We repair the pipework of power stations. Many butt welds and worn seats can be reached only from inside the pipe, up to 10 m from the open end. We need a remotely controlled orbital TIG welding head that goes into a level pipe, holds itself there and welds round the bore with filler wire. The welder sits outside and must see the arc, steer the torch and correct the wire while welding. If a hose fails, the head must stay where it is, and we must be able to pull it out afterwards.

We build 12 heads a year for our own crews. Parts and assembly should cost no more than €45,000 a head. Our workshop turns, mills, bends, welds and prints; local suppliers cast, mould, forge, cut gears, grind, harden, coat and make circuit boards.

The power source strikes the arc with pulses of up to 10 kV. It also supplies 24 V for motors, air at 10 bar, argon, and water at 4 bar.

| Need | Target or limit |
|---|---|
| Pipe | NPS 6 Sch 80, bore 146.3 mm, up to 2.5 mm over size |
| Length in all | 1,300 mm at most |
| Mass without hoses | 20 kg at most |
| Travel round the pipe | full turn and 10° of overlap; up to 0.8 rev/min; 20 N m |
| Travel along the pipe, to steer and weave | 40 mm; 200 N |
| Electrode tip from the pipe's axis, for recessed seats | 65 to 95 mm; 100 N |
| Torch tilt across the seam | 12° each way; 1 N m |
| Wire correction | 3 mm each way, along the pipe and radially |
| Weld current | 200 A |
| Wire | 0.8 mm, up to 4 m/min; 1 kg spool, 100 mm across, 45 wide, bore 16 |

## Design

**What the pipe demands**

The bore leaves 73.15 mm of radius for everything. The largest reaction is 20 N m round the pipe, which is 20 / 0.073 = 274 N at the wall. Steering adds up to 200 N along it. The head weighs 18 kg, or 177 N.

**Holding on and turning inside the bore**

1. **The body clamps in the pipe and only its front turns.** The alternative is a lance turned from outside. A 60 x 3 mm steel tube, 10 m long, weighs 42 kg, twice the limit.

2. **Two rails set the centre and one shoe clamps.** The rails run out to fixed stops; three equal cylinders would let the head float. A second set, with two feet and a shoe, stands 355 mm behind the first. Each rail or foot has two 20 mm pistons, 314 N each at 10 bar. The shoe's 23 mm piston gives 415 N, about 380 N after spring and seal. Each rail then carries 380 N. The front set bears an estimated 108 N of the weight, which at the worst roll adds 108 x 1.15 = 125 N: 505 N, against 540 N available. That leaves 35 N on an estimated load, so the weight on each set must be measured before release. A 1.1 mm shim on each piston of the rails and feet sets the stop for 146.3 mm.

3. **Only one piston of each pair guides.** It has 0.06 mm of play and its partner 0.4 mm, so the two cannot wedge each other.

4. **A check valve in the rear cap keeps the clamp's air in.** It does not guard the two air hoses between it and the cylinders, so each set needs its own valve, which isn't in the model yet. An M10 eye beside it takes the recovery line. If the pilot hose that opens the valve fails, the head stays clamped, so the cap must get a vent that a hard pull on the line opens. How it lets out the air behind the sets' own valves too, and what pull opens it when the mere drag of the hoses must not, have yet to be worked out. The model below lacks the sets' valves, this vent, and the shorter wire nozzle and the tilt's coupling that are asked for further on, and must not be released without them.

5. **The rotation motor lies beside a central hose tube.** A 32 mm motor at 35.8 mm from the axis reaches from 19.8 to 51.8 mm. The tube ends at 19.05 mm and the housing's bore starts at 52.5 mm, so the motor has about 0.7 mm to spare on each side. A 17-tooth pinion drives an 85-tooth ring gear of module 0.7. For 20 N m the gearhead gives 4 N m, and the teeth carry 20 / 0.02975 = 672 N. Two needle bearings take that force off the gearhead. At 0.8 rev/min the 800:1 motor runs at 3,200 rev/min and delivers under 2 W of its 20 W to the arm.

6. **The lines twist; there is no slip ring.** Water, gas, 200 A and wire through rotary joints would cost far more than a loose coil, and the job needs little over one turn. A loose ring between two pins stops the rotor at 190° each way.

**Reaching the seam**

7. **One slide steers and weaves.** Two hardened 10 mm rods run in bushes 104 mm apart. An estimated 2.5 kg hangs 230 mm ahead of the front bush: 25 x 230 / 196 mm³ = 29 MPa in the rods. On the 8 x 2 ball screw, 200 N needs 200 x 2 / (2π x 0.9) = 71 N mm; the 20 W motor works through 5:1.

8. **The radial slide is an open frame across the pipe.** Its opening is the 58 mm carriage, 6 mm of stop collar and 50 mm of travel: 114 mm. With 8 mm arms it is 130 mm high and sweeps 131 mm. A bronze nut turns on a fixed M6 x 1 screw. The lead angle of 3.4° locks by itself, so the axis needs no brake, and the plain thread is cheaper than a ball screw. The price is about 25% efficiency: 100 N at 5 mm/s takes 2 W of the motor's 4.5 W.

9. **A worm gear tilts the torch.** A spring holds its 60-tooth wheel on one flank. The spring takes up to 0.45 N m and the weight 0.09, so 1 N m at the wheel would leave the torch only 0.46. The drive therefore gives 1.55 N m; at 6° a second and about 20% efficiency that takes 0.8 W of the motor's 1.5 W. The clutch is set to slip at 2 N m, which at a pitch radius of 15 mm puts 133 N on the teeth: 133 / (5 x 0.5 x 0.42) = 127 MPa, where drawn bronze bears over 250.

**Arc, wire and sight**

10. **The torch sits in phenolic laminate**, which insulates it from the metal arm against the starting pulse. The torch is copper and water-cooled. Its current comes through a 5 x 1 mm copper tube that also drains the water: 200 A / 12.6 mm² = 16 A/mm², or about 3 W in 51 mm of tube.

11. **Spool and feeder ride in the tail.** A feeder outside would push soft wire through 10 m of conduit whose drag changes as the head turns. The spool's corner reaches 55.0 mm from the axis, inside the cover's 57.5 mm. A V-grooved roll and a sprung idler pinch the wire with about 117 N.

12. **Two small motorised slides move the wire nozzle** 4 mm each way.

13. **Two cameras look in under the cup at 50°.** The cup hides the tip up to atan(10.5 / 13) = 39°. A fibre light faces the seam.

**Mass and cost against material**

14. **Stainless steel for the front of the body, aluminium for its rear.** The front holds the steel main bearings and warms up; aluminium would grow away from them about twice as fast. The rear housing weighs 1.2 kg in aluminium; in steel it would weigh 3.5 kg and take the head past 20 kg.

15. **No tooling.** At 12 a year, moulds and dies would not pay back, so shapes suit stock and few set-ups. All four twin cylinder blocks are made to one drawing.

**Making**

- Housings, rotor, nuts and pistons: turned from bar or tube, pockets and windows milled. Bearing seats are cut in one chucking where the shape allows.
- Frame, carriage, arm, slides and blocks: milled, with cutter radii in inner corners.
- Gears: turned and hobbed. The ring gear is induction hardened; the pinion is case hardened.
- Torch and air tubes: bent, then silver brazed.
- Top plate, front cover and hose strap: cut and folded aluminium.
- Bought: seven gearmotors, bearings, bushes, ball screw, seals, all springs but the feeder's, cameras, light guide, hose fittings and torch consumables.

**Assembly and service**

1. Front cylinders go into the housing, then the rotor, its bearings and the locked nut.
2. Ball screw and bulkhead follow, then gear carrier, water jacket and rotation drive.
3. Rear housing and rear cylinders; air tubes, shims, rails, feet and shoes.
4. Chassis with feeder and terminal board, then spool and cover.
5. Rods, frame, carriage, arm and tilting head.
6. Consumables, hoses and cables; leak and insulation tests; a trial weld.

The lines to the torch end pass through chamfered windows in the rotor. With four screws out, the spool cover slides back, and one hand-turned bolt frees the spool. Electrode, cup and wire nozzle change at the torch end.

**Check against the brief**

| Target | Verdict |
|---|---|
| Bore 146.3 mm | Metal met: it sweeps 133 mm, or 141 mm with the torch drawn fully in. Hoses and their ties sweep an estimated 142 mm, and may rub with the torch fully in; to be tested |
| 2.5 mm over size | Met: the shoe uses about 10 of its 11 mm |
| Length 1,300 mm | Met: about 1,140 mm with eye, slide forward and torch tilted |
| Mass 20 kg | Met: 18 kg |
| Turn, overlap, speed | Met: 380°; 1 rev/min |
| 20 N m | Not shown: the friction of 0.15 is assumed. With the shoes at the bottom the weight takes 2 x 177 N off the rails, and the pads hold (6 x 380 - 2 x 177) x 0.15 = 289 N, or 21 N m. Shoe pistons of 22 mm, 345 N each, would leave 257 N, or 19 N m. Front rails carry up to 505 of 540 N; this load, partly estimated, and the friction are to be tested; below 0.142 the pistons must grow |
| Along the pipe 40 mm, 200 N | Met alone, at the slide: 47 mm; the drive gives 285 N, the pads hold 289 N at the assumed friction, and 200 N down to 0.104 |
| Tip 65 to 95 mm, 100 N | Slide's travel met: 58 to 108 mm. Past about 83 mm the camera block meets the bore, unless the recess reaches 28 mm from the torch's axis toward the body: the buyer must say how wide the seats are, or the block must move. Force met at the screw, at reduced speed; missed at the electrode, see below |
| Tilt 12°, 1 N m | Metal met: 15° with the tip at the wall; the hoses may rub, to be tested. With the torch drawn fully in, the head would touch the pipe first. 1 N m not shown: 1.55 N m at the worm wheel, less up to 0.45 for its spring and 0.09 for the weight, leaves 1.01 without the hoses' stiffness. That must be measured and the drive's torque raised to suit. Wear of the teeth is to be tested |
| Wire correction 3 mm | Met along the pipe and inward: 4 mm. Missed outward: with a 2.5 mm arc the nozzle touches the wall after about 1 mm. The nozzle must be shortened; a trial must show by how much, as more free wire aims less surely |
| 200 A, 10 kV start | To be tested |
| Wire 4 m/min, given spool | Met: a 16 mm roll at 100 rev/min gives 5 m/min |
| Work 10 m inside; view of the arc | To be tested with full-length hoses; the pole that pushes the head in has yet to be designed |
| Stays put, can be recovered | Check valve and eye fitted. Missed if the pilot hose fails, until the cap has its vent, and if an air hose inside the body fails, until each set has its valve; to be tested |
| €45,000 | Not costed, which must be done before release; served by decisions 6, 8 and 15 |

Weak spots that stay open:

- Full turning torque and full steering force together ask sqrt(274² + 200²) = 339 N of pads that hold 289 N with the shoes at the bottom. The head could slip, and either drive alone could also shift it with the 30 N m or 300 N that it can give. So the power source limits them to 21 N m and 285 N, and together to 289 N at the pads: full torque leaves about 90 N to steer. The buyer must say whether that will do; if not, the pads need more force.
- The small tilt wheel would not survive the cup being driven into the wall: 200 N at 63 mm is 13 N m. A coupling that gives way first must be added between wheel and head.
- The electrode cannot press outward with 100 N. It sits 188 mm from the screw, on bushes 46 mm apart, so at a friction of 0.1 the guides add 2 x 0.1 x 100 x 188 / 46 = 82 N, and the screw gives 150 N at most. In welding the electrode touches nothing. A stronger drive would push a front rail off its stop: 100 x 718 / 355 x 1.15 = 233 N more, with 540 - 505 = 35 N to spare at the worst roll. Even the 82 N that this one can press with would do so. Question to the buyer: is 100 N at the screw enough? If not, guides and front pistons must grow too.
- Extended pistons are guided over less than 7 mm, because the rotor leaves no depth. Their wear must be measured in a life test.
- The wire conduit has only a few millimetres of spare length at full weave and tilt. A trial at every end of travel must show whether it needs more.

design.py (build123d, millimetres) builds the pieces and their assembly, and ends with product, the parts list, where each made piece names the folder of its shop programs. Its other words: bodies: what moves as one, the first standing still; joins: how the copies of a body hold; joints: a tree, each at 0 in the pose drawn; stops: copies that meet at the end of a range; couples: gears, screws, belts and cables; followers: pushed along until they touch; springs: their two ends; cables: drawn only; order: each copy with the way it comes from, and how far; show: about six seconds of the product at work; stands: false if it is held, hung or bolted down; pushed: stays until it is moved on; yearly: how many are made in a year; spec: the ratings, loads, sizes and flows of such a product; drives: what moves each axis; tools: tool points with their payload; unit: two parts of one bought reducer or screw; tolerances: datums, sizes and fits that matter, by piece. Part 1 of 5:

FILE: design.py
"""Bore welding head: a TIG head that clamps itself inside a pipe and welds round it.

x runs along the pipe from the body's face toward the torch. Body pieces have z toward the clamp shoe; rotor, slide and
carriage pieces have z away from the torch; pieces of the tilting head have their origin on the torch's axis.
"""
import math
from functools import cache

from build123d import *


# ---------------------------------------------------------------- pose and strokes
AXIS_HEIGHT, BODY_ROLL, ROTOR_ROLL = 63, -38, -25
TURN_RANGE, WEAVE_STROKE, AVC_STROKE, AVC_IN, TILT_RANGE, JOG = 190, 47, 50, 4, 15, 4
# With one shim ring on each piston the rails centre in NPS 6 Sch 80 (ASME B36.10, bore 146.3); with none in 144, and with more in larger bores.
CLAMP_STROKE, SHOE_STROKE, SHIM = 8.1, 11, (4.1, 7.9, 1.1)  # the shoe keeps 4.3 to spare, for a bore that is up to 3.3 over size
SHIM_LEAD_IN = 8.8  # the countersink that leads a shim back into the rod's bore as its rail retracts
PLAY, WIDE_PLAY, GEAR_ROOM = 0.04, 0.14, 0.1  # of spigots, off the shaft; of those over 90 across; for the ring gear's run-out
TIGHT, BUSH_OVER = 0.02, 0.03  # of pressed rings and pins; by which sintered bushes come oversize

# ---------------------------------------------------------------- body
COLLAR_D, RIB_D, BODY_D, BAND_D, AIR_GROOVE_D = 120, 108, 116, 117.6, 105.6
FACE_T, FACE_BORE, FACE_SCREW_R = 4, 93, 55
RIB_X, RIB_PITCH, RIB_GROOVE, RIB_DEPTH = (-96, -22), 2.5, 1.3, 0.7
COLLAR_X, BAND_X = (-119, -104), (-142, -134)
MAIN_BEARING = (80, 100, 10)  # 71816: bore, outside, width
MAIN_BEARING_X = (-22, -108)  # rear faces
HOUSING_BORE, SHOULDER_D, SEAL_T = 82, 94, 4
JACKET_X, JACKET_BORE, REAR_BORE, REAR_MOUTH = (-200, -108.5), 88, 105, (106.4, -162.5)
JACKET_RING_X, WATER_X, WATER_D, WATER_PORT_R = (-168, -194), (-189, -173), 100, 47.7
CORD, RING_GROOVE, RING_DEPTH = 1.5, 2, 1.2  # O-rings: 20% of squeeze
REAR_END, CYLINDER_END, REAR_COLLAR, REAR_SPIGOT = -374, -474, 4, 12
COVER_BORE, TAIL_X, CAP_T = 115, -702, 12
CHASSIS_X = (TAIL_X + CAP_T, CYLINDER_END - REAR_COLLAR - REAR_SPIGOT)
CHASSIS_Y, CHASSIS_HALF = (25, 33), 42
HOSE_GLAND_AT, CABLE_GLAND_AT, EYE_AT, VALVE_AT = (-29, -12), (42, 0), (9, 0), (4, -40)
SKID_D, SKID_X, RAMP, RAMP_NOSE = 124, (-377, -353), 20, 0.6  # ramps carry the head over the pipe's end

# centring: two rails on two pistons each run out to their stops, and a shoe on one piston clamps;
# a like set of two feet and a shoe lies behind the centre of mass
REAR_SHIFT, FOOT_L, REAR_AIR_HOLES = -355, 74, (235, 5)  # from the front set to the rear one
SHOE_ANGLE, RAIL_ANGLES = 0, (120, 240)
BLOCK_X, BLOCK_L, BLOCK_W, BLOCK_R, BLOCK_TOP = -60, 70, 29, 4, 59.8
POCKET_FLOOR, GASKET_T, GASKET_SQUEEZE = 44, 0.5, 0.1
PISTON_D, PISTON_T, PISTON_ROD, PISTON_Z, PISTON_OFFSET = 20, 4.4, 8, 44.6, 20
SHOE_PISTON_D, PISTON_PLAY, FLOAT_PLAY, CUP_SEAL = 23, 0.06, 0.4, (2, 2.15)  # the seal's depth, and the width of its groove
RETURN_SPRING_D, RETURN_WIRE, RETURN_SEAT, RETURN_SINK = (10.4, 17.6), 1, (14.6, 18), (2.4, 1.3)  # at the piston, and at the roof
SHOE_SPIGOT = 0.9  # by which the shoe's spring and its seat are wider at the piston
PORT_X, PORT_Y, PORT_Z, AIR_TUBE_X, BANJO_T = -29, 10.5, 55.5, -100, 6.5
AIR_TUBE_D, AIR_TUBE_WALL, AIR_TUBE_LEG, AIR_TUBE_BEND_R, AIR_TUBE_BEND, AIR_HOSE_D = 4.76, 0.7, 7.2, 7.5, 44, 4
RAIL_W, RAIL_X, RAIL_PAD_X, RAIL_TOP, RAIL_END_TOP, RAIL_CHAMFER = 16, (-177, -4.5), (-158, -22), 64.7, 62.5, 1
SHOE_X, SHOE_T, SHOE_FLOOR, SHOE_PIN_X, SHOE_PIN_L = (-33, 19), 3.4, BLOCK_TOP + SHOE_STROKE - CLAMP_STROKE, -21, 18
SHOE_TOP = SHOE_FLOOR + SHOE_T
GROOVE_W, GROOVE_FLOOR, GROOVE_END, AIR_HOLE_X = 16.6, 55, -222, -215

# ---------------------------------------------------------------- rotor and its drive
ROTOR_FACE, ROTOR_FLANGE_D, ROTOR_WALL, ROTOR_BORE, ROTOR_END, ROTOR_TAIL_D = -2, 92, -16, 73, -130, 78.6
ROTOR_NUT_D, ROTOR_NUT_T = 86, 8
BULKHEAD_X, CARRIER_WALL, GEAR_SEAT = (-142, -106), (-179, -171), -177
BULKHEAD_FLANGE, CLOCK_PIN_D, CLOCK_PIN_X, CLOCK_PIN_R, CLOCK_ANGLE = 2, 4, (-135.5, -126.5), 31.2, 90  # pins for the carrier and for the rotor
CARRIER_END = ROTOR_END - BULKHEAD_FLANGE
STOP_RING_D, STOP_RING_X, STOP_LUG_END, STOP_PIN_X, STOP_PIN_ANGLE, STOP_SWING = (80, 87.8), (-153, -141), -133, -146, 30, 18
HOSE_RING_R, HOSE_RING_W, HOSE_RING_ARC, WINDOW_R, WINDOW_CHAMFER = 14.9, 7.8, 132, 6.5, 0.8  # windows round the weave motor, and in the walls
GUIDE_TUBE_D, GUIDE_TUBE_WALL, GUIDE_TUBE_END = 38.1, 0.4, -363
COIL_X, COIL_R, COIL_TURN = (-492, -368), 30, 400  # the loose coil that the lines make behind the rotor
RING_MODULE, RING_TEETH, PINION_TEETH, RING_X, RING_HUB_D, RING_BORE = 0.7, 85, 17, (-196, -184), 56, GUIDE_TUBE_D + 0.1
PINION_Z = -RING_MODULE * (RING_TEETH + PINION_TEETH) / 2 - GEAR_ROOM
MOTOR_PLATE_T, MOTOR_PLATE_BORE, ROTATION_PILOT_D, HOME_R = 8, 41, 16, 34.5
HOME_GAP = 0.3  # from the home switch, of 0.8 range, to the flat top of the screw head that it senses
PINION_HOUSING_X, PINION_PILOT_D, PINION_PIN_X = (-233, -200.5), 18, -226.5
NEEDLE_BEARING, NEEDLE_X = (10, 14, 10), (-211.5, -221.5)  # HK 1010, and their rear faces
BACKLASH = 0.05

# ---------------------------------------------------------------- steering and weave slide
ROD_D, ROD_Z, ROD_L, ROD_SINK, ROD_BUSH = 10, 29, 192, 2, (10.04, 12, 14)
PUSH_D, PUSH_BELL_D, PUSH_BELL_L = 11, 20, 25
BALL_SCREW_D, BALL_SCREW_LEAD, BALL_SCREW_TIP, BALL_NUT_L, BALL_NUT_NOSE = 8, 2, -33, 18, 7.5
PUSH_BELL_X = (ROTOR_WALL - WEAVE_STROKE / 2 - PUSH_BELL_L, ROTOR_WALL - WEAVE_STROKE / 2)
SCREW_BEARING, COUPLING_X = (6, 13, 5), (-168, -152)  # 686
FRAME_X, FRAME_BACK, FRAME_HALF, FRAME_ARM, FRAME_T = (46, 160), 10, 65, 8, 14
FRAME_OPEN = FRAME_HALF - FRAME_ARM
HOSE_BLOCK_X, HOSE_BLOCK_Z, HOSE_BLOCK_FACE = (49, 80), (-48, 55), -19
HOSE_RIB_X, HOSE_RIB_Z, HOSE_RIB_FACE = (65, 78), (-34, 38), -26
STRAP_X, STRAP_W, STRAP_MID, STRAP_SPAN, STRAP_HIGH, STRAP_FOOT = 67.5, 7, 2, 76, 18.5, 10
SENSE_Y, SENSE_Z, SENSE_L = -13, (-18.5, -29.5), 9
SHEET_T, BEND_R = 1.21, 1.3

# ---------------------------------------------------------------- arc voltage slide
AVC_ROD_X, AVC_ROD_D, AVC_BUSH, STOP_COLLAR = (87, 151), 5, (5.04, 7, 10), (8, 6)
CARRIAGE_X, CARRIAGE_T, CARRIAGE_Z, LID_Z = (81, 163), 28, (-11, 47), 41
AVC_SCREW_X, AVC_SCREW_D, AVC_SCREW_LEAD, AVC_SCREW_END = 115, 6, 1, -16
AVC_MODULE, AVC_TEETH, AVC_PINION_TEETH, AVC_GEAR_Z, AVC_ROOM_Z = 0.5, 47, 33, (35, 40), 34
AVC_MOTOR_X, AVC_MOTOR_Z, AVC_BEARING = AVC_SCREW_X + AVC_MODULE * (AVC_TEETH + AVC_PINION_TEETH) / 2, 32, (10, 15, 4)  # 6700

# ---------------------------------------------------------------- arm and tilt
TORCH_X, PIVOT_Z, TIP_Z = 303, 14, -62
ARM_Y, ARM_Z, ARM_ROOT_T = (18, 36), (8, 40), 10
NOSE_X, NOSE_Z, NOSE_ROOM_D, WORM_COVER_T = (272, 326), (-5.5, 41), 33, 6
WORM_MODULE, WORM_D, WHEEL_TEETH, WHEEL_W, WORM_Y, WORM_L = 0.5, 7, 60, 5, 28, 11
WORM_Z, WORM_LEAD = PIVOT_Z + (WORM_MODULE * WHEEL_TEETH + WORM_D) / 2, math.pi * WORM_MODULE
WHEEL_HELIX = math.degrees(math.atan(WORM_MODULE / WORM_D))
TILT_MOTOR_X, WORM_TIP_X, WORM_TIP_BEARING = -19, 10, (4, 13, 5)  # from the torch's axis; 624
TILT_BEARING, TILT_BEARING_Y, TILT_FLANGE_D, TILT_FLANGE_T = (8, 16, 5), (19, 36), 28, 3.5  # 688, and their near faces
TILT_PIN_D, TILT_PIN_R, TILT_PIN_L = 3, 11.3, 8  # the stop that the tilt is homed on
POST_AT, POST_TOP, POST_STUD = (168, 6), 66, 7.5
ARM_PLUG_AT, ARM_PLUG_Y, ARM_PLUG_HIGH = (184, 21), -1, 20

# ---------------------------------------------------------------- tilting head
TORCH_BLOCK_X, TORCH_BLOCK_Y, TORCH_BLOCK_Z, TONGUE_X, TONGUE_Z = (-16, 17), (-15, 13), (-9, 31), -75, 1.5
STEM_D, TORCH_HEAD_D, TORCH_HEAD_Z, TORCH_LAND_D, TORCH_TUBE_Z = 12, 30, -18, 26, -13
TUBE_D, TUBE_WALL, TUBE_BEND_R, TUBE_R, TUBE_TOP, WATER_TUBE_IN, GAS_TUBE_IN = 4, 0.5, 6, 24, 1, 12, 4.5
POWER_TUBE_D, POWER_TUBE_WALL, POWER_BEND_R, POWER_TUBE_IN, POWER_TUBE_TOP = 5, 1, 7.5, 12.5, 30  # 12.6 mm2 of cooled copper
NIPPLE_D, NIPPLE_Z, NIPPLE_THREAD_Z, POWER_END_Z, POWER_END_L, POWER_END_TURN = 9, 25, (36.5, 42.5), 48.5, 22, 20
PICKUP_AT, PICKUP_D, PICKUP_L = (-42, -1), 8, 25
WATER_IN_ANGLE, WATER_OUT_ANGLE, GAS_ANGLE = 300, 168, 198
CUP_D, CUP_MOUTH_D, CUP_Z, ELECTRODE_D = 29, 21, (-49, -19.5), 2.4
COLLET_TOP, BACK_CAP_TAKE_UP, BACK_CAP_SEAT = 19, 1.5, (9, 4)  # the cap's travel left after it meets the collet; bore and depth for its O-ring
BACK_CAP_LEAD_IN = BACK_CAP_SEAT[0] + 0.5
BACK_CAP_THREAD_Z = (COLLET_TOP + 1, TORCH_BLOCK_Z[1] - BACK_CAP_SEAT[1] + BACK_CAP_TAKE_UP)
END_BLOCK_X, END_BLOCK_Y, END_BLOCK_Z = (2, 36), (-17, -7), (20, 41)
CONNECTOR_T, BAND_Y = 7, 6
SADDLE_X, SADDLE_Z, SADDLE_T = (9, 17), (3, 18), 4.5
LIGHT_D, LIGHT_L, LIGHT_Y, LIGHT_OUT = 7, 22, -1, 6
LIGHT_AT, LIGHT_LEAN, LIGHT_BLOCK_END, LIGHT_LUG_END = (30, -5.5), 20, 42, 52
# the cameras trail the torch and look in under the cup, whose mouth hides the tip up to a lean of 39 degrees
CAMERA_D, CAMERA_L, CAMERA_FAR, CAMERA_LEAN, CAMERA_TURNS, CAMERA_HOOD = 7, 22, 39, 50, (8, 24), (35, 7.5)
CAMERA_BLOCK_X, CAMERA_BLOCK_Y, CAMERA_HUB, CAMERA_WATER_Z, CAMERA_WATER_X = (-28, 1), (43, 50), 8, (0, -7), -10
ANCHOR_L, ANCHOR_NECK, BIAS_ARM_AT, BIAS_HEAD_X = 13, 10.5, (-62, 15), -20  # of the spring that keeps the tilt's worm gear on one flank
BIAS_SPRING = (5.3, 0.7)  # mean diameter, wire
TOP_PLATE_X, TOP_PLATE_LEAN, TOP_PLATE_HIGH, TOP_PLATE_FOOT, TOP_PLATE_TAB = (-36, 56), 10, 18, 8, 5
COVER_X, COVER_FLAP_END, COVER_FOOT_END, COVER_Y = (-54, 9), -16, -34, -44
COVER_FOOT, COVER_FLAP, COVER_SLOPE, COVER_LEAN, COVER_SLIT_X = 37, 20.5, 24.5, 18, -27

# wire manipulator
JOG_X, JOG_Z, JOG_FACE, JOG_Y, JOG_AXIS_Z = (-113, -55), (8, 31), -39, -25, 19.5
JOG_PIN_OFFSET, JOG_PIN_D, JOG_GUIDE_L, JOG_LEAD, JOG_MOTOR_SINK = 8.5, 4, 14, 0.5, 3
CROSS_Y, CROSS_BEAM_Z, CROSS_END, LIFT_X = (-34, -18.5), (15, 24), 1, -13
LIFT_Y, LIFT_HALF, LIFT_SKIRT = (-35, -19), 12.3, -11
LIFT_Z = (CROSS_BEAM_Z[0] - JOG - JOG_GUIDE_L, CROSS_BEAM_Z[0] - JOG)
LIFT_LEAD_AT = (JOG_X[0] + 15, TORCH_BLOCK_Y[0], JOG_AXIS_Z)
LINER_Y, LINER_Z, LINER_BLOCK_X = -27.5, 37.5, (-107, -90)
BRACKET_Z, BRACKET_POST_AT = (-28, -23), (-14, -32)
NOZZLE_AT, NOZZLE_D, NOZZLE_BORE, NOZZLE_DROP, NOZZLE_R, NOZZLE_BEND, NOZZLE_END = (-3, -38, -10), 3.2, 1.2, 21, 24, 62, 20
NOZZLE_FUNNEL = 3  # leads the wire from the liner into the nozzle's bore

# ---------------------------------------------------------------- wire feeder, spool and board
FEED_X, WIRE_Z, ROLL_D, IDLER_BEARING = -524, 36, 16, (4, 13, 5)  # 624
FEEDER_X, FEEDER_Z, FEEDER_Y = (FEED_X - 26, FEED_X + 24), (24, 30), -34
V_ANGLE, V_DEPTH, V_ROOT = 40, 0.6, 0.5  # wire of 0.8 bears on both flanks, and stands 0.3 proud
BRIDGE_Z, BRIDGE_Y, ROLL_BEARING, FEEDER_POSTS_X = (42, 48), (-4.8, 19), (8, 16, 5), ((FEED_X - 21, FEED_X - 11), (FEED_X + 11, FEEDER_X[1]))  # 688
INLET_GUIDE, CONDUIT_D, CONDUIT_END_D, CONDUIT_SOCKET = (1.2, 4, 9), 6, 7, 9
ROLL_Y, IDLER_Y = ROLL_D / 2, -IDLER_BEARING[1] / 2
IDLER_PIVOT, IDLER_ARM_Y, IDLER_OPEN, IDLER_SPRING_X = (FEED_X - 18, -10), (-14, -6), 4, FEED_X + 17
IDLER_SPRING = {"wire": 1.2, "outer": 6.8, "active_coils": 7, "free_length": 19, "fitted_length": 16}
IDLER_ARM_T, IDLER_POCKET, PRESSURE_POST_Y, PRESSURE_KNOB = 10, 5, (FEEDER_Y, -26), (11, -40)
SPOOL_X, SPOOL_D, SPOOL_Y, SPOOL_BORE, DRAG_T = -622, 100, (-23, 22), 16, 3  # D100 spool, ISO 544
DRAG_D, DRAG_SPRING, SPINDLE_THREAD, SPINDLE_KNOB_T = 30, (16.2, 21, 3), 10, 7
BOARD_X, BOARD_L, BOARD_W, BOARD_T, BOARD_LIFT = -580, 120, 46, 1.6, 4
BOARD_HOLES = [(sx * (BOARD_L / 2 - 4), sy * (BOARD_W / 2 - 4)) for sx in (-1, 1) for sy in (-1, 1)]
BOARD_PLUGS = {"control": (-29, -12), "rotation": (-40, 13), "weave": (-21, 13), "feed": (-2, 13), "arm": (21, 13),
               "manipulator": (6, -13), "home": (-52, 2), "arc": (51.6, 0)}

# gearmotors: diameter, length, gearhead's length, shaft's diameter and length
ROTATION_MOTOR, WEAVE_MOTOR, FEED_MOTOR = (32, 124, 50, 6, 11), (22, 98, 22, 4, 15), (22, 74, 32, 4, 16.5)
AVC_MOTOR, TILT_MOTOR, JOG_MOTOR = (22, 42, 16, 3, 12.5), (13, 54, 24, 3, 10), (10, 34, 14, 3, 18)

# ---------------------------------------------------------------- frames
X, Y, Z = Vector(1, 0, 0), Vector(0, 1, 0), Vector(0, 0, 1)
TO_X, TO_Y = Rot(0, 90, 0), Rot(-90, 0, 0)  # lay a piece's z along x or y
BODY = Pos(0, 0, AXIS_HEIGHT) * Rot(BODY_ROLL, 0, 0)
ROTOR = Pos(0, 0, AXIS_HEIGHT) * Rot(ROTOR_ROLL, 0, 0)
HEAD = ROTOR * Pos(TORCH_X, 0, 0)
FRONT_SET, REAR_SET = ([Rot(a, 0, 0) * Pos(BLOCK_X + shift, 0, 0) for a in (*RAIL_ANGLES, SHOE_ANGLE)] for shift in (0, REAR_SHIFT))
STATIONS = [BODY * s for s in (*FRONT_SET[:2], *REAR_SET, FRONT_SET[2])]
RAIL_FRAMES, SHOE_FRAMES = STATIONS[:4], STATIONS[4:]
PISTONS = [f * Pos(x, 0, PISTON_Z) for f in RAIL_FRAMES for x in (-PISTON_OFFSET, PISTON_OFFSET)] + [f * Pos(0, 0, PISTON_Z) for f in SHOE_FRAMES]
BOARD_PLANE = Plane((BOARD_X, CHASSIS_Y[1] + BOARD_LIFT, 0), x_dir=X, z_dir=Y)

# ---------------------------------------------------------------- features
PITCH = {2: 0.4, 2.5: 0.45, 3: 0.5, 4: 0.7, 5: 0.8, 6: 1, 8: 1.25, 10: 1.5}
CLEARANCE = {2: 2.4, 2.5: 2.9, 3: 3.4, 4: 4.5, 5: 5.5}
CAP_HEAD, BUTTON_HEAD, KEY = {2: 3.8, 2.5: 4.5, 3: 5.5, 4: 7, 5: 8.5}, {2.5: (4.7, 1.4), 3: (5.7, 1.65), 4: (7.6, 2.2)}, {2: 1.5, 2.5: 2, 3: 2.5, 4: 3, 5: 4}
SUNK_HEAD, POINT = 2.24, 0.5 / math.tan(math.radians(70))  # ISO 10642 head, and the point of a 140 degree drill, in diameters
CUT = Mode.SUBTRACT


def cos(degrees):
    return math.cos(math.radians(degrees))


def sin(degrees):
    return math.sin(math.radians(degrees))


def run(rise):
    """The length of a ramp."""
    return rise * cos(RAMP) / sin(RAMP)


def both(half, middle=0):
    return middle - half, middle + half


def seats(out, *points):
    """Where holes begin: planes whose z points out of the work."""
    return [Plane(Vector(*p), z_dir=out) for p in points]


def radial(x, r, angles):
    """Seats round the pipe's axis, at angles from z toward -y."""
    return [Plane((x, -r * sin(a), r * cos(a)), x_dir=X, z_dir=(0, -sin(a), cos(a))) for a in angles]


def ring_of(plane, r, angles):
    """Seats on a bolt circle about a plane's origin."""
    return [Plane(plane.from_local_coords((r * cos(a), r * sin(a))), z_dir=plane.z_dir) for a in angles]


def across(x, out):
    """A plane across the pipe's axis."""
    return Plane((x, 0, 0), x_dir=Z, z_dir=out)


def outline(corners, plane=Plane.XY):
    """A sketch through corners (u, v), or (u, v, radius) where they are rounded."""
    with BuildSketch(plane) as sketch:
        Polygon(*[c[:2] for c in corners], align=None)
        for c in corners:
            if len(c) > 2 and c[2]:
                fillet(sketch.vertices().sort_by_distance((*c[:2], 0))[0], c[2])
    return sketch.sketch


def prism(corners, along, span, mode=Mode.ADD, at=Location()):
    """Extrudes an outline along X (corners are y, z), Y (x, z) or Z (x, y)."""
    plane, way = {"X": (Plane.YZ.offset(span[0]), X), "Y": (Plane.XZ.offset(-span[0]), Y), "Z": (Plane.XY.offset(span[0]), Z)}[along]
    extrude(at * outline(corners, plane), span[1] - span[0], dir=heading(at, way), mode=mode)


def block(x, y, z, r=0, along="Z", mode=Mode.ADD, at=Location()):
    """A block between limits, with its edges along one axis rounded."""
    u, v, span = {"X": (y, z, x), "Y": (x, z, y), "Z": (x, y, z)}[along]
    prism([(u[0], v[0], r), (u[1], v[0], r), (u[1], v[1], r), (u[0], v[1], r)], along, span, mode, at)


def skin(start, steps, edge, side):
    """Corners (place, radius) of steps (diameter, up to) or (diameter, diameter, up to); edges that face an end get a lead-in."""
    points, at = [], start
    for *ds, to in steps:
        points += [p for p in ((at, ds[0] / 2), (to, ds[-1] / 2)) if p not in points[-1:]]
        at = to
    points = points if steps else [(start, 0)]
    out = []
    for k, (z, r) in enumerate(points):
        before, after = points[max(k - 1, 0)], points[min(k + 1, len(points) - 1)]
        rises = before[0] == z and after[1] == r and all(side * (r - p[1]) > 0 for p in points[:k])
        falls = after[0] == z and before[1] == r and all(side * (r - p[1]) > 0 for p in points[k + 1:])
        step, run = (before, after) if rises else (after, before)
        c = min(edge, abs(run[0] - z) / 2.5, abs(step[1] - r) * 0.6 or edge) if r and (rises or falls) else 0
        bevel = [(z, r - side * c), (z + math.copysign(c, run[0] - z), r)]
        out += [(z, r)] if c < 0.15 else bevel if rises else bevel[::-1]
    return out


def turned(along, start, outer, inner=(), edge=0.4, mode=Mode.ADD, at=Location()):
    """Revolves a stepped outside, and a stepped bore, about an axis."""
    end, way = outer[-1][-1], {"X": X, "Y": Y, "Z": Z}[along]
    bore = skin(start, inner, edge, -1) if inner else [(start, 0), (end, 0)]
    side = Y if along == "X" else X
    section = outline(skin(start, outer, edge, 1) + bore[::-1], Plane((0, 0, 0), x_dir=way, z_dir=way.cross(side)))
    revolve(at * section, Axis(at.position, heading(at, way)), mode=mode)


def holes(where, d, depth, kind="drill", sink=0, pitch=0):
    """Holes at seats. kind: drill, flat (flat bottom), ream, seat (flat bottom, to size) or tap. sink: diameter of a 90 degree countersink."""
    r, core = d / 2, (d - (pitch or PITCH.get(d, 0))) / 2
    mouth = [(0, 0.2), (sink / 2 + 0.2, 0.2), (r, r - sink / 2)] if sink else [(0, 0.02), (r, 0.02)]
    if kind == "tap":
        floor = depth + 4 * (r - core)
        bottom = [(r, -depth), (core, -depth), (core, -floor), (0, -floor - 2 * core * POINT)]
    else:
        bottom = [(r, -depth), (0, -depth - (d * POINT if kind == "drill" else 0))]
    tool = Solid.revolve(outline([*mouth, *bottom], Plane.XZ).face(), 360, Axis.Z)
    add([seat.location * tool for seat in where], mode=CUT)


def window(x, y, z, mouths):
    """A way for hoses through a wall, chamfered at the faces named."""
    block(x, y, z, r=WINDOW_R, along="X", mode=CUT)
    for face in mouths:
        inward = math.copysign(WINDOW_CHAMFER, sum(x) / 2 - face)
        loft([outline([(u, v, WINDOW_R + c) for u, v in ((y[0] - c, z[0] - c), (y[1] + c, z[0] - c), (y[1] + c, z[1] + c), (y[0] - c, z[1] + c))], Plane.YZ.offset(at))
              for c, at in ((WINDOW_CHAMFER, face), (0, face + inward))], mode=CUT)


def sector(r, middle, half, x, mode=Mode.ADD):
    """Part of a ring round the pipe's axis, between two radii and about an angle from z toward -y."""
    section = outline([(x[0], r[0]), (x[1], r[0]), (x[1], r[1]), (x[0], r[1])], Plane.XZ)
    revolve(Rot(middle - half, 0, 0) * section, Axis.X, 2 * half, mode=mode)


def heading(frame, way):
    """A direction of a frame, as seen from outside it."""
    return (frame * Pos(way)).position - frame.position


def gear(module, teeth):
    """The outline of an involute gear of 20 degrees, with a tooth on x."""
    pitch = module * teeth / 2
    base, tip, root = pitch * cos(20), pitch + module, pitch - 1.25 * module
    involute = lambda r: math.sqrt(max(r / base, 1) ** 2 - 1) - math.acos(min(base / r, 1))
    half = lambda r: math.degrees((math.pi * module / 2 - BACKLASH) / 2 / pitch + involute(pitch) - involute(r))
    low, edges = max(base, root), []
    for k in range(teeth):
        at = lambda r, side, k=k: Vector(r, 0).rotate(Axis.Z, k * 360 / teeth + side * half(r))
        for side in (-1, 1):
            edges.append(Edge.make_three_point_arc(at(low, side), at((low + tip) / 2, side), at(tip, side)))
            edges += [Edge.make_line(at(root, side), at(low, side))] if low > root else []
        edges += [Edge.make_line(at(tip, -1), at(tip, 1)), Edge.make_line(at(root, 1), at(root, -1, k + 1))]
    return Face(Wire(edges))


def in_mesh(line, teeth, mate):
    """How far the mate is turned, if it lies at the angle line from a gear's first tooth."""
    return line + 180 + line % (360 / teeth) * teeth / mate + 180 / mate


def folded(start, course, legs, bends):
    """The section of a folded sheet: flat legs, and bends in degrees to the left. The sheet lies left of its course."""
    at, near, far = Vector(*start), [], []
    for leg, bend in zip(legs, [*bends, 0]):
        way, left = Vector(cos(course), sin(course)), Vector(-sin(course), cos(course))
        near.append(Edge.make_line(at, at + way * leg))
        far.append(Edge.make_line(at + left * SHEET_T, at + way * leg + left * SHEET_T))
        at += way * leg
        if bend:
            hinge = Axis(at + left * (BEND_R + SHEET_T if bend > 0 else -BEND_R), Z)
            for edges, p in ((near, at), (far, at + left * SHEET_T)):
                edges.append(Edge.make_three_point_arc(*(hinge.position + (p - hinge.position).rotate(Axis.Z, bend * f) for f in (0, 0.5, 1))))
            at, course = near[-1] @ 1, course + bend
    return Face(Wire([*near, *far, Edge.make_line(near[0] @ 0, far[0] @ 0), Edge.make_line(near[-1] @ 1, far[-1] @ 1)]))


@cache
def make_screw(kind, d, length):
    """A socket screw, its shank toward -z."""
    tip, socket = [(0.77 * d, d, 0.12 * d - length)], KEY[d]
    if kind == "ISO4762":
        steps = [(d, 0), (CAP_HEAD[d], 0.9 * d), (CAP_HEAD[d], 0.91 * CAP_HEAD[d], d)]
    elif kind == "ISO7380":
        head, high = BUTTON_HEAD[d]
        steps, socket = [(d, 0), (head, 0.15 * high), (head, 0.91 * head, 0.4 * high), (0.91 * head, 0.5 * head, high)], 0.62 * d
    elif kind == "ISO10642":
        steps, socket = [(d, -(SUNK_HEAD - 1) * d / 2), (d, SUNK_HEAD * d, 0)], 0.62 * d
    else:
        steps, socket = [(d, 0)], 0.5 * d
    with BuildPart() as part:
        turned("Z", -length, tip + steps, edge=0)
        with BuildSketch(Plane.XY.offset(steps[-1][-1])):
            RegularPolygon(socket / 2, 6, major_radius=False)
        extrude(amount=-0.5 * d, mode=CUT)
    return part.part


class Screws:
    """A pattern of like screws: the seats of their heads, the thickness that they grip, and how deep the heads are sunk."""
    patterns = []

    def __init__(self, name, kind, d, length, where, grip, frames, sunk=0):
        self.name, self.kind, self.d, self.length, self.where, self.grip, self.sunk = name, kind, d, length, where, grip, sunk
        self.places = [f * s.location for f in (frames if isinstance(frames, list) else [frames]) for s in where]
        self.names = [f"{name}-{k + 1}" for k in range(len(self.places))]
        Screws.patterns.append(self)

    def clear(self, through=0, deeper=0):
        """Their holes in the piece that they hold."""
        if self.sunk:
            holes([s.offset(self.sunk + deeper) for s in self.where], CAP_HEAD[self.d] + 0.5 + 0.5 * (self.kind == "ISO7380"), self.sunk + deeper, "flat")
        holes(self.where, CLEARANCE[self.d], (through or self.grip) + 0.5, sink=SUNK_HEAD * self.d * (self.kind == "ISO10642"))

    def tap(self, depth=0, at=Location()):
        """Their threads in the piece that they go into."""
        holes([Plane(at * s.offset(-self.grip).location) for s in self.where], self.d, depth or self.length - self.grip + 2 * PITCH[self.d], "tap")

    def copies(self):
        return [place * make_screw(self.kind, self.d, self.length) for place in self.places]


class TipScrews(Screws):
    """Screws that bear with their tips, given by where the tips lie and the wall that they pass."""

    def __init__(self, name, d, length, tips, wall, frames, kind="ISO4026"):
        super().__init__(name, kind, d, length, [t.offset(length) for t in tips], length - wall, frames)
        self.wall = wall

    def tap(self):
        super().tap(self.wall + 2 * PITCH[self.d])


# ---------------------------------------------------------------- screws, from the body out
# Screws, plain nuts and the ball nut go in with medium thread lock, except those that are set in use: torch, cameras, nozzle, conduit, feed roll and spool cover.
CAP, BUTTON, SUNK = "ISO4762", "ISO7380", "ISO10642"
ROTATION_FACE = Plane((PINION_HOUSING_X[0], 0, PINION_Z), x_dir=Z, z_dir=X)
FEED_FACE = Plane((FEED_X, ROLL_Y, FEEDER_Z[0]), x_dir=Y, z_dir=Z)
FOUR_WAYS, BULKHEAD_ANGLES = (0, 90, 180, 270), (30, 150, 210, 330)
LIGHT = Plane((LIGHT_AT[0], LIGHT_Y, LIGHT_AT[1]), x_dir=Y, z_dir=(-sin(LIGHT_LEAN), 0, -cos(LIGHT_LEAN)))
CAMERAS = [Plane((0, 0, TIP_Z), x_dir=(cos(a), sin(a), 0), z_dir=(sin(CAMERA_LEAN) * sin(a), -sin(CAMERA_LEAN) * cos(a), -cos(CAMERA_LEAN))).offset(-CAMERA_FAR)
           for a in CAMERA_TURNS]
CAMERA_WEB_Y, CAMERA_BLOCK_TOP = sum(CAMERA_BLOCK_Y) / 2, PIVOT_Z + CAMERA_HUB
WHEEL_FRAME, WORM_FRAME = HEAD * Pos(0, 0, PIVOT_Z), HEAD * Pos(0, WORM_Y, WORM_Z) * TO_X
AVC_PINION_FRAME = ROTOR * Pos(AVC_MOTOR_X, 0, 0) * Rot(0, 0, in_mesh(0, AVC_TEETH, AVC_PINION_TEETH))
PINION_FRAME = ROTOR * Rot(BODY_ROLL - ROTOR_ROLL, 0, 0) * Pos(0, 0, PINION_Z) * Rot(
    in_mesh(BODY_ROLL - ROTOR_ROLL - 90, RING_TEETH, PINION_TEETH) - BODY_ROLL + ROTOR_ROLL + 3 * 360 / PINION_TEETH, 0, 0)
ROLL_FRAME = BODY * Pos(FEED_X, ROLL_Y, 0)
FLAT, LUG_T = 0.4, 0.8  # depth of the flat on a motor's shaft; thickness of a ring terminal
ROTATION_GRIP = JACKET_X[0] - 3.5 - PINION_HOUSING_X[0]

FACE_SCREWS = Screws("Face screw", SUNK, 3, 10, ring_of(across(0, X), FACE_SCREW_R, range(30, 360, 60)), FACE_T, BODY)
BLOCK_SCREWS = Screws("Block screw", CAP, 3, 16, seats(Z, *[(x, y, 55.4) for x in both(11.1) for y in both(10.6)]), 55.4 - POCKET_FLOOR,  # their heads keep 0.8 of wall to the bores of either block
                      STATIONS, BLOCK_TOP - 55.4)
RAIL_SCREWS = Screws("Rail screw", SUNK, 4, 12, seats(Z, *[(x, 0, RAIL_TOP) for x in both(PISTON_OFFSET)]), RAIL_TOP - BLOCK_TOP, RAIL_FRAMES)
SHOE_SCREWS = Screws("Shoe screw", SUNK, 4, 10, seats(Z, (0, 0, SHOE_TOP)), SHOE_T, SHOE_FRAMES)
COLLAR_SCREWS = Screws("Collar screw", SUNK, 4, 12, radial(-113.5, BODY_D / 2, [a + s for a in (SHOE_ANGLE, *RAIL_ANGLES) for s in both(20)]),
                       (BODY_D - MAIN_BEARING[1]) / 2, BODY)
HOUSING_SCREWS = Screws("Housing screw", SUNK, 4, 12, radial(-159, BODY_D / 2, (0, 60, 180, 300)), (BODY_D - REAR_MOUTH[0]) / 2, BODY)
REAR_SCREWS = Screws("Rear screw", SUNK, 4, 12, radial(REAR_END + REAR_SPIGOT / 2, BODY_D / 2, FOUR_WAYS), (BODY_D - REAR_BORE) / 2, BODY)
SKID_SCREWS = Screws("Skid ring screw", SUNK, 3, 8, radial(REAR_END + 4.5, SKID_D / 2, range(45, 360, 90)), (SKID_D - BODY_D) / 2, BODY)
BULKHEAD_SCREWS = Screws("Rear bulkhead screw", SUNK, 4, 12, radial(CYLINDER_END + REAR_SPIGOT / 2, BODY_D / 2, FOUR_WAYS), (BODY_D - REAR_BORE) / 2, BODY)
SPOOL_COVER_SCREWS = Screws("Spool cover screw", SUNK, 3, 10, radial(CHASSIS_X[1] + REAR_SPIGOT / 2, COLLAR_D / 2, FOUR_WAYS), (COLLAR_D - COVER_BORE) / 2, BODY)
PLATE_SCREWS = Screws("Motor plate screw", CAP, 3, 16, ring_of(across(JACKET_X[0] - MOTOR_PLATE_T, -X), 48.2, range(45, 360, 90)), MOTOR_PLATE_T, BODY)
ROTATION_SCREWS = Screws("Rotation motor screw", CAP, 3, 35, ring_of(ROTATION_FACE.offset(ROTATION_GRIP), 13, range(45, 360, 90)), ROTATION_GRIP, BODY, MOTOR_PLATE_T - 2.5)
CHASSIS_SCREWS = Screws("Chassis screw", CAP, 4, 16, seats(X, *[(CHASSIS_X[1] + 8, sum(CHASSIS_Y) / 2, z) for z in both(36)]), 8, BODY, 2 * REAR_SPIGOT + REAR_COLLAR - 8)
CAP_SCREWS = Screws("Rear cap screw", CAP, 4, 16, seats(-X, *[(CHASSIS_X[0] - 7.5, sum(CHASSIS_Y) / 2, z) for z in both(24)]), 7.5, BODY, CAP_T - 7.5)
FEEDER_SCREWS = Screws("Feeder screw", SUNK, 3, 16, seats(Y, *[(x, CHASSIS_Y[1], sum(FEEDER_Z) / 2) for x in both(18, FEED_X)]), 8, BODY)
FEED_MOTOR_SCREWS = Screws("Feed motor screw", CAP, 2.5, 6, ring_of(FEED_FACE.offset(3), 8.5, (0, 120, 240)), 3, BODY, 3)
ROLL_SCREW = TipScrews("Feed roll screw", 3, 6, seats(Y, (0, FEED_MOTOR[3] / 2 - FLAT, WIRE_Z + 2.9)), ROLL_D / 2 - FEED_MOTOR[3] / 2 + FLAT, ROLL_FRAME)
BRIDGE_SCREWS = Screws("Bridge screw", CAP, 3, 12, seats(Z, *[(sum(x) / 2, 14, BRIDGE_Z[1]) for x in FEEDER_POSTS_X]), BRIDGE_Z[1] - BRIDGE_Z[0], BODY)
CONDUIT_END_SCREW = TipScrews("Conduit end screw", 4, 10, seats(Z, (FEEDER_X[1] - CONDUIT_SOCKET / 2, 0, WIRE_Z + CONDUIT_END_D / 2 - 0.7)),
                              BRIDGE_Z[1] - WIRE_Z - CONDUIT_END_D / 2 + 0.7, BODY)
BOARD_SCREWS = Screws("Board screw", CAP, 3, 12, seats(Y, *[BOARD_PLANE.from_local_coords((*p, BOARD_T)) for p in BOARD_HOLES]), BOARD_T + BOARD_LIFT, BODY)
NUT_SCREW = TipScrews("Rotor nut screw", 3, 3, radial(MAIN_BEARING_X[1] - 5, MAIN_BEARING[0] / 2, (127,)), (ROTOR_NUT_D - MAIN_BEARING[0]) / 2, ROTOR)
ROTOR_SCREWS = Screws("Rotor screw", SUNK, 3, 8, radial(ROTOR_END + 6, ROTOR_TAIL_D / 2, BULKHEAD_ANGLES), (ROTOR_TAIL_D - ROTOR_BORE) / 2, ROTOR)
CARRIER_SCREWS = Screws("Carrier screw", SUNK, 3, 8, radial(CARRIER_END - 5, ROTOR_TAIL_D / 2, BULKHEAD_ANGLES), (ROTOR_TAIL_D - ROTOR_BORE) / 2, ROTOR)
GEAR_SCREWS = Screws("Ring gear screw", CAP, 3, 25, ring_of(across(RING_X[0], -X), 24.3, range(0, 360, 60)), GEAR_SEAT - RING_X[0], ROTOR)
WEAVE_MOTOR_SCREWS = Screws("Weave motor screw", CAP, 2.5, 10, ring_of(across(CARRIER_WALL[1], X), 8.5, (0, 120, 240)), CARRIER_WALL[1] - GEAR_SEAT, ROTOR)
COUPLING_SCREWS = TipScrews("Coupling screw", 3, 4, seats(Y, *[(x, 2, 0) for x in both(5, sum(COUPLING_X) / 2)]), 4, ROTOR)
HOME_FLAG = Screws("Home flag screw", CAP, 3, 6, ring_of(across(CARRIER_WALL[0], -X), HOME_R, (0,)), 0, ROTOR)
EARTH_SCREW = Screws("Screen earth screw", BUTTON, 3, 6, [Plane((ROTOR_FACE + LUG_T, -18, -17), x_dir=Z, z_dir=X)], LUG_T, ROTOR)
CHASSIS_EARTH_SCREW = Screws("Chassis earth screw", BUTTON, 3, 6, [Plane((FEED_X + 6, CHASSIS_Y[1] + LUG_T, -31), x_dir=X, z_dir=Y)], LUG_T, BODY)
FRAME_SCREWS = Screws("Frame screw", CAP, 5, 16, seats(X, *[(FRAME_X[0] + FRAME_BACK, 0, z) for z in (-ROD_Z, 0, ROD_Z)]), FRAME_BACK - ROD_SINK, ROTOR)
HOSE_BLOCK_SCREWS = Screws("Hose block screw", CAP, 3, 20, seats(-Y, (52.5, HOSE_BLOCK_FACE, 50), (52.5, HOSE_BLOCK_FACE, -43)), -HOSE_BLOCK_FACE - FRAME_T / 2, ROTOR)
STRAP_SCREWS = Screws("Strap screw", BUTTON, 3, 8, seats(-Y, *[(STRAP_X, HOSE_BLOCK_FACE - SHEET_T, z) for z in both(STRAP_SPAN / 2 + 5.8, STRAP_MID)]), SHEET_T, ROTOR)
AVC_ROD_SCREWS = TipScrews("AVC rod screw", 3, 4, seats(Y, *[(x, AVC_ROD_D / 2, FRAME_ARM / 2 - FRAME_HALF) for x in AVC_ROD_X]), (FRAME_T - AVC_ROD_D) / 2, ROTOR)
LID_SCREWS = Screws("Lid screw", SUNK, 3, 12, seats(Z, *[(x, y, CARRIAGE_Z[1]) for x in (95, 149) for y in both(9.5)]), CARRIAGE_Z[1] - LID_Z, ROTOR)
AVC_MOTOR_SCREW = TipScrews("AVC motor screw", 3, 3, seats(Y, (AVC_MOTOR_X, AVC_MOTOR[0] / 2, AVC_MOTOR_Z - 8)), (CARRIAGE_T - AVC_MOTOR[0]) / 2, ROTOR)
AVC_PINION_SCREW = TipScrews("AVC pinion screw", 2.5, 3, seats(Y, (0, AVC_MOTOR[3] / 2 - FLAT, AVC_GEAR_Z[1] + 2.4)), 4.5 - AVC_MOTOR[3] / 2 + FLAT, AVC_PINION_FRAME)
ARM_SCREWS = Screws("Arm screw", CAP, 4, 16, seats(X, *[(CARRIAGE_X[1] + ARM_ROOT_T, y, z) for y in both(9) for z in (14, 26)]), ARM_ROOT_T, ROTOR)
TILT_MOTOR_SCREW = TipScrews("Tilt motor screw", 3, 4, seats(Z, (TORCH_X + TILT_MOTOR_X - 7, WORM_Y, WORM_Z + TILT_MOTOR[0] / 2)), 4, ROTOR)
WORM_PLUG_SCREW = TipScrews("Worm plug screw", 3, 4, seats(Z, (NOSE_X[1] - 5, WORM_Y, WORM_Z + (TILT_MOTOR[0] - PLAY) / 2)), 4, ROTOR)
WORM_SCREW = TipScrews("Worm screw", 2.5, 3, seats(Y, (0, TILT_MOTOR[3] / 2 - FLAT, TILT_MOTOR_X + 8)), 4 - TILT_MOTOR[3] / 2 + FLAT, WORM_FRAME)
WHEEL_SCREW = TipScrews("Worm wheel screw", 3, 4, seats(-Z, (0, WORM_Y + 4.7, FLAT - TILT_BEARING[0] / 2)), 8 - TILT_BEARING[0] / 2 + FLAT, WHEEL_FRAME)
WORM_COVER_SCREWS = Screws("Worm cover screw", CAP, 2.5, 8, seats(Y, *[(x, ARM_Y[1] + 3, z) for x in both(17, TORCH_X) for z in (-1.5, 23)]), 3, ROTOR, WORM_COVER_T - 3)
SHAFT_END_SCREW = Screws("Tilt shaft screw", BUTTON, 4, 8, seats(Y, (0, CAMERA_BLOCK_Y[1] + 0.8, 0)), 1, WHEEL_FRAME)
FLANGE_SCREWS = Screws("Flange screw", SUNK, 3, 10, ring_of(Plane((0, TORCH_BLOCK_Y[1] + TILT_FLANGE_T, 0), x_dir=X, z_dir=Y), 9.6, BULKHEAD_ANGLES), TILT_FLANGE_T, WHEEL_FRAME)
TORCH_SCREW = TipScrews("Torch screw", 4, 8, seats(-Y, (0, -STEM_D / 2, 5)), -TORCH_BLOCK_Y[0] - STEM_D / 2, HEAD)
LIGHT_BLOCK_SCREWS = Screws("Light block screw", CAP, 3, 12, seats(X, *[(TORCH_BLOCK_X[1] + 6, y, PIVOT_Z) for y in both(9.5, LIGHT_Y)]), 6, HEAD, LIGHT_BLOCK_END - TORCH_BLOCK_X[1] - 6)
LIGHT_SCREW = TipScrews("Light guide screw", 3, 12, seats(-Y, LIGHT.from_local_coords((-LIGHT_D / 2, 0, -11))), LIGHT_Y - LIGHT_D / 2 - TORCH_BLOCK_Y[0], HEAD, CAP)
CAMERA_SCREWS = TipScrews("Camera screw", 3, 4, [Plane(c.from_local_coords((0, -CAMERA_D / 2, -10)), x_dir=c.x_dir, z_dir=-c.y_dir) for c in CAMERAS], 7, HEAD)
HUB_SCREW = TipScrews("Hub screw", 3, 4, seats(Z, (0, CAMERA_WEB_Y, PIVOT_Z + TILT_BEARING[0] / 2 - FLAT)), CAMERA_HUB - TILT_BEARING[0] / 2 + FLAT, HEAD)
END_BLOCK_SCREW = Screws("End block screw", SUNK, 3, 16, seats(-Y, (24, END_BLOCK_Y[0], sum(END_BLOCK_Z) / 2)), END_BLOCK_Y[1] - END_BLOCK_Y[0], HEAD)
SADDLE_SCREW = Screws("Saddle screw", CAP, 2, 6, seats(-Y, (sum(SADDLE_X) / 2, TORCH_BLOCK_Y[0] - 1.4, SADDLE_Z[0] + 4.5)), 1.4, HEAD, SADDLE_T - 1.4)
TOP_PLATE_SCREWS = Screws("Top plate screw", BUTTON, 2.5, 8, seats(Z, *[(x, -10.2, END_BLOCK_Z[1] + SHEET_T) for x in (9, 31)]), SHEET_T, HEAD)
COVER_SCREWS = Screws("Front cover screw", BUTTON, 2.5, 8, seats(-Z, *[(x, -10, TONGUE_Z - SHEET_T) for x in (-50, -38)]), SHEET_T, HEAD)
CONNECTOR_SCREWS = Screws("Connector screw", CAP, 2.5, 12, seats(-X, *[(TONGUE_X - CONNECTOR_T, -0.5, z) for z in (5.8, JOG_AXIS_Z)]), CONNECTOR_T, HEAD)
JOG_SCREWS = Screws("Manipulator screw", CAP, 3, 16, seats(Y, *[(TONGUE_X + 7, TORCH_BLOCK_Y[0] + 11.5, z) for z in both(7, JOG_AXIS_Z)]), 11.5, HEAD, TORCH_BLOCK_Y[1] - TORCH_BLOCK_Y[0] - 11.5)
CROSS_MOTOR_SCREW = TipScrews("Cross motor screw", 3, 4, seats(-Z, (JOG_X[1] - 13, JOG_Y, JOG_AXIS_Z - JOG_MOTOR[0] / 2)), JOG_AXIS_Z - JOG_MOTOR[0] / 2 - JOG_Z[0], HEAD)
LIFT_MOTOR_SCREW = TipScrews("Lift motor screw", 3, 4, seats(-Y, (LIFT_X, JOG_Y - JOG_MOTOR[0] / 2, CROSS_BEAM_Z[1] - 3.5)), JOG_Y - JOG_MOTOR[0] / 2 - CROSS_Y[0], HEAD)
LINER_SCREWS = Screws("Liner bracket screw", BUTTON, 2.5, 6, seats(Z, *[(x, JOG_Y, JOG_Z[1] + 2) for x in (-84, -74)]), 2, HEAD)
CONDUIT_SCREWS = TipScrews("Conduit screw", 3, 4, seats(Z, *[(x, LINER_Y, LINER_Z + 3) for x in both(4.5, sum(LINER_BLOCK_X) / 2)]), 3.5, HEAD)
BRACKET_SCREW = Screws("Nozzle bracket screw", CAP, 3, 20, seats(-Z, (*BRACKET_POST_AT, BRACKET_Z[0] + 2)), LIFT_SKIRT - BRACKET_Z[0] - 2, HEAD, 2)
NOZZLE_SCREW = TipScrews("Nozzle screw", 2.5, 6, seats(X, (NOZZLE_AT[0] + NOZZLE_D / 2, NOZZLE_AT[1], sum(BRACKET_Z) / 2)), 4, HEAD, CAP)
CROSS_PINS = seats(X, *[(JOG_X[1], JOG_Y, z) for z in both(JOG_PIN_OFFSET, JOG_AXIS_Z)])
LIFT_PINS = seats(-Z, *[(x, JOG_Y, CROSS_BEAM_Z[0]) for x in both(JOG_PIN_OFFSET, LIFT_X)])
# sprung balls that press each slide against one side of its two guides
PLUNGER_D, PLUNGER_L = 4, 9
CROSS_PLUNGERS = seats(-Y, *[(JOG_X[1] + JOG + JOG_GUIDE_L / 2, JOG_Y - JOG_PIN_D / 2, p.origin.Z) for p in CROSS_PINS])
LIFT_PLUNGERS = seats(-Y, *[(p.origin.X, JOG_Y - JOG_PIN_D / 2, sum(LIFT_Z) / 2) for p in LIFT_PINS])
BIAS_ANCHORS = seats(Y, (BIAS_ARM_AT[0], ARM_Y[1], BIAS_ARM_AT[1])) + seats(Z, (BIAS_HEAD_X, CAMERA_WEB_Y, CAMERA_BLOCK_TOP))
BIAS_ENDS = [p.offset(ANCHOR_NECK).origin for p in BIAS_ANCHORS]
CAMERA_PORTS = seats(-X, *[(CAMERA_BLOCK_X[0], CAMERA_WEB_Y, z) for z in CAMERA_WATER_Z])
CAMERA_PLUG_SEAT = seats(Z, (CAMERA_WATER_X, CAMERA_WEB_Y, CAMERA_BLOCK_TOP))[0]
BRIDGE_PINS = [(sum(x) / 2, 7.5, BRIDGE_Z[0]) for x in FEEDER_POSTS_X]
CLOCK_PINS = [radial(x, CLOCK_PIN_R, (CLOCK_ANGLE,))[0] for x in CLOCK_PIN_X]
WATER_PORTS = ring_of(across(JACKET_X[0], -X), WATER_PORT_R, (90, 270))
HOME_SEAT = Plane((JACKET_X[0] - MOTOR_PLATE_T, 0, HOME_R), z_dir=-X)
AIR_PORTS = [Plane((PORT_X, s * BLOCK_W / 2, PORT_Z), x_dir=X, z_dir=Y * s) for s in (-1, 1)]

AIR_TUBE_START = (AIR_TUBE_X - BLOCK_X, BLOCK_W / 2 + 1, PORT_Z)
AIR_HOLE = radial(AIR_HOLE_X, GROOVE_FLOOR, RAIL_ANGLES)[1]
GLAND_SEATS = seats(-X, (TAIL_X, *HOSE_GLAND_AT), (TAIL_X, *CABLE_GLAND_AT))
EYE_SEAT, VALVE_SEAT = (Plane((TAIL_X, *at), x_dir=Z, z_dir=-X) for at in (EYE_AT, VALVE_AT))


# ---------------------------------------------------------------- body
def make_face_ring():
    with BuildPart() as part:
        turned("X", 0, [(COLLAR_D - 2.4, COLLAR_D, -1.2), (COLLAR_D, -FACE_T), (MAIN_BEARING[1] - WIDE_PLAY, -FACE_T - 1.5)],
               [(FACE_BORE + 3, FACE_BORE, -1.5), (FACE_BORE, -FACE_T - 1.5)])
        FACE_SCREWS.clear()
    return part.part


def rail_grooves(x, floor=GROOVE_FLOOR):
    """The grooves that the two long rails lie over; one carries the air line."""
    for angle in RAIL_ANGLES:
        block(x, both(GROOVE_W / 2), (floor, COLLAR_D), r=BLOCK_R, mode=CUT, at=Rot(angle, 0, 0))


def cylinder_pockets(stations):
    for station in stations:
        block(both(BLOCK_L / 2 + 0.2), both(BLOCK_W / 2 + 0.2), (POCKET_FLOOR, COLLAR_D), r=BLOCK_R + 0.2, mode=CUT, at=station)
        BLOCK_SCREWS.tap(6.5, station)


def make_front_housing():
    ribs = []
    for k in range(int((RIB_X[1] - RIB_X[0]) / RIB_PITCH) - 1):
        x = RIB_X[1] - RIB_PITCH * (k + 1)
        ribs += [(RIB_D, x), (RIB_D - 2 * RIB_DEPTH, x - RIB_GROOVE)]
    front, rear, seat = MAIN_BEARING_X[0], MAIN_BEARING_X[1] + MAIN_BEARING[2], MAIN_BEARING[1] - TIGHT
    with BuildPart() as part:
        turned("X", -FACE_T, [(COLLAR_D, RIB_X[1]), *ribs, (RIB_D, RIB_X[0]), (AIR_GROOVE_D, COLLAR_X[1]), (BODY_D, COLLAR_X[0])],
               [(seat, front), (SHOULDER_D, front - 1), (HOUSING_BORE, rear + 1), (SHOULDER_D, rear), (seat, COLLAR_X[0])], edge=0.6)
        cylinder_pockets(FRONT_SET)
        rail_grooves((COLLAR_X[0] - 6, RIB_X[0] + 6))
        rail_grooves((RIB_X[1] - 6, 6), COLLAR_D / 2 - 1.8)
        FACE_SCREWS.tap()
        COLLAR_SCREWS.clear()
    return part.part


def make_water_jacket():
    """Joins the two housings. Cooling water flows round its wide groove, between two O-rings."""
    seat, root = REAR_BORE - WIDE_PLAY, REAR_BORE - 2 * RING_DEPTH
    rings = [[(seat, x + RING_GROOVE / 2), (root, x - RING_GROOVE / 2)] for x in JACKET_RING_X]
    with BuildPart() as part:
        turned("X", JACKET_X[1], [(MAIN_BEARING[1] - WIDE_PLAY, COLLAR_X[0]), (BODY_D, BAND_X[1]), (BAND_D, BAND_X[0]), (REAR_MOUTH[0] - WIDE_PLAY, REAR_MOUTH[1]),
                                  *rings[0], (seat, WATER_X[1]), (WATER_D, WATER_X[0]), *rings[1], (seat, JACKET_X[0])],
               [(JACKET_BORE, STOP_RING_X[0] - 0.1), (JACKET_BORE - 3, STOP_RING_X[0] - 3), (JACKET_BORE, JACKET_X[0])], edge=0.6)
        holes(radial(STOP_PIN_X, REAR_MOUTH[0] / 2, (STOP_PIN_ANGLE,)), CLOCK_PIN_D - TIGHT, 10, "ream")
        rail_grooves((BAND_X[0] - 6, COLLAR_X[0] + 6))
        holes(WATER_PORTS, 2.5, sum(WATER_X) / 2 - JACKET_X[0] + 1.5)
        holes(WATER_PORTS, 4, 6, "tap")
        holes(radial(sum(WATER_X) / 2, WATER_D / 2, (90, 270)), 2.5, WATER_D / 2 - WATER_PORT_R)
        COLLAR_SCREWS.tap(7.5)
        HOUSING_SCREWS.tap(11)
        PLATE_SCREWS.tap()
    return part.part


def make_rear_housing():
    """Its screw holes lie in a mouth that is wider than the O-rings, which meet only the cone behind it."""
    with BuildPart() as part:
        turned("X", BAND_X[0], [(BODY_D, REAR_END)], [REAR_MOUTH, (REAR_MOUTH[0], REAR_BORE, REAR_MOUTH[1] - 2.6), (REAR_BORE, REAR_END)], edge=0.6)
        SKID_SCREWS.tap(6.5)
        rail_grooves((GROOVE_END, BAND_X[0] + 6))
        holes([AIR_HOLE], 10, 4)  # the air line comes out here
        HOUSING_SCREWS.clear()
        REAR_SCREWS.clear()
    return part.part


def make_skid_ring():
    """Lifts the tail over the pipe's end, ahead of the rear cylinders and feet"""
    (rear, front), nose = SKID_X, BODY_D + 2 * RAMP_NOSE
    with BuildPart() as part:
        turned("X", front, [(nose, SKID_D, front - run((SKID_D - nose) / 2)), (SKID_D, rear)], [(BODY_D + 0.4, rear)], edge=0)
        SKID_SCREWS.clear()
    return part.part


def make_rear_cylinder_housing():
    """Carries the rear feet and shoe"""
    rear, front = (x + REAR_SHIFT for x in RIB_X)
    with BuildPart() as part:
        turned("X", REAR_END + REAR_SPIGOT, [(REAR_BORE - WIDE_PLAY, REAR_END), (BODY_D, front), (RIB_D, rear), (AIR_GROOVE_D, COLLAR_X[1] + REAR_SHIFT), (BODY_D, CYLINDER_END)],
               [(HOUSING_BORE, CYLINDER_END + REAR_SPIGOT + 0.3), (REAR_BORE, CYLINDER_END)], edge=0.6)
        cylinder_pockets(REAR_SET)
        holes(radial(AIR_TUBE_X + REAR_SHIFT, AIR_GROOVE_D / 2, REAR_AIR_HOLES), 7.8, 13)  # air in, and on to the front set
        REAR_SCREWS.tap(13)
        BULKHEAD_SCREWS.clear()
    return part.part


def make_rear_bulkhead():
    with BuildPart() as part:
        turned("X", CYLINDER_END + REAR_SPIGOT, [(REAR_BORE - WIDE_PLAY, CYLINDER_END), (COLLAR_D, CYLINDER_END - REAR_COLLAR), (COVER_BORE - 0.3, CHASSIS_X[1])],
               [(HOUSING_BORE, CHASSIS_X[1])], edge=0.6)
        BULKHEAD_SCREWS.tap(13)
        SPOOL_COVER_SCREWS.tap()
        CHASSIS_SCREWS.clear()
    return part.part


def make_spool_cover():
    """Slides back over the rear cap to change the spool"""
    with BuildPart() as part:
        turned("X", CYLINDER_END - REAR_COLLAR, [(COLLAR_D, TAIL_X)], [(COVER_BORE, TAIL_X)], edge=0.5)
        SPOOL_COVER_SCREWS.clear()
    return part.part
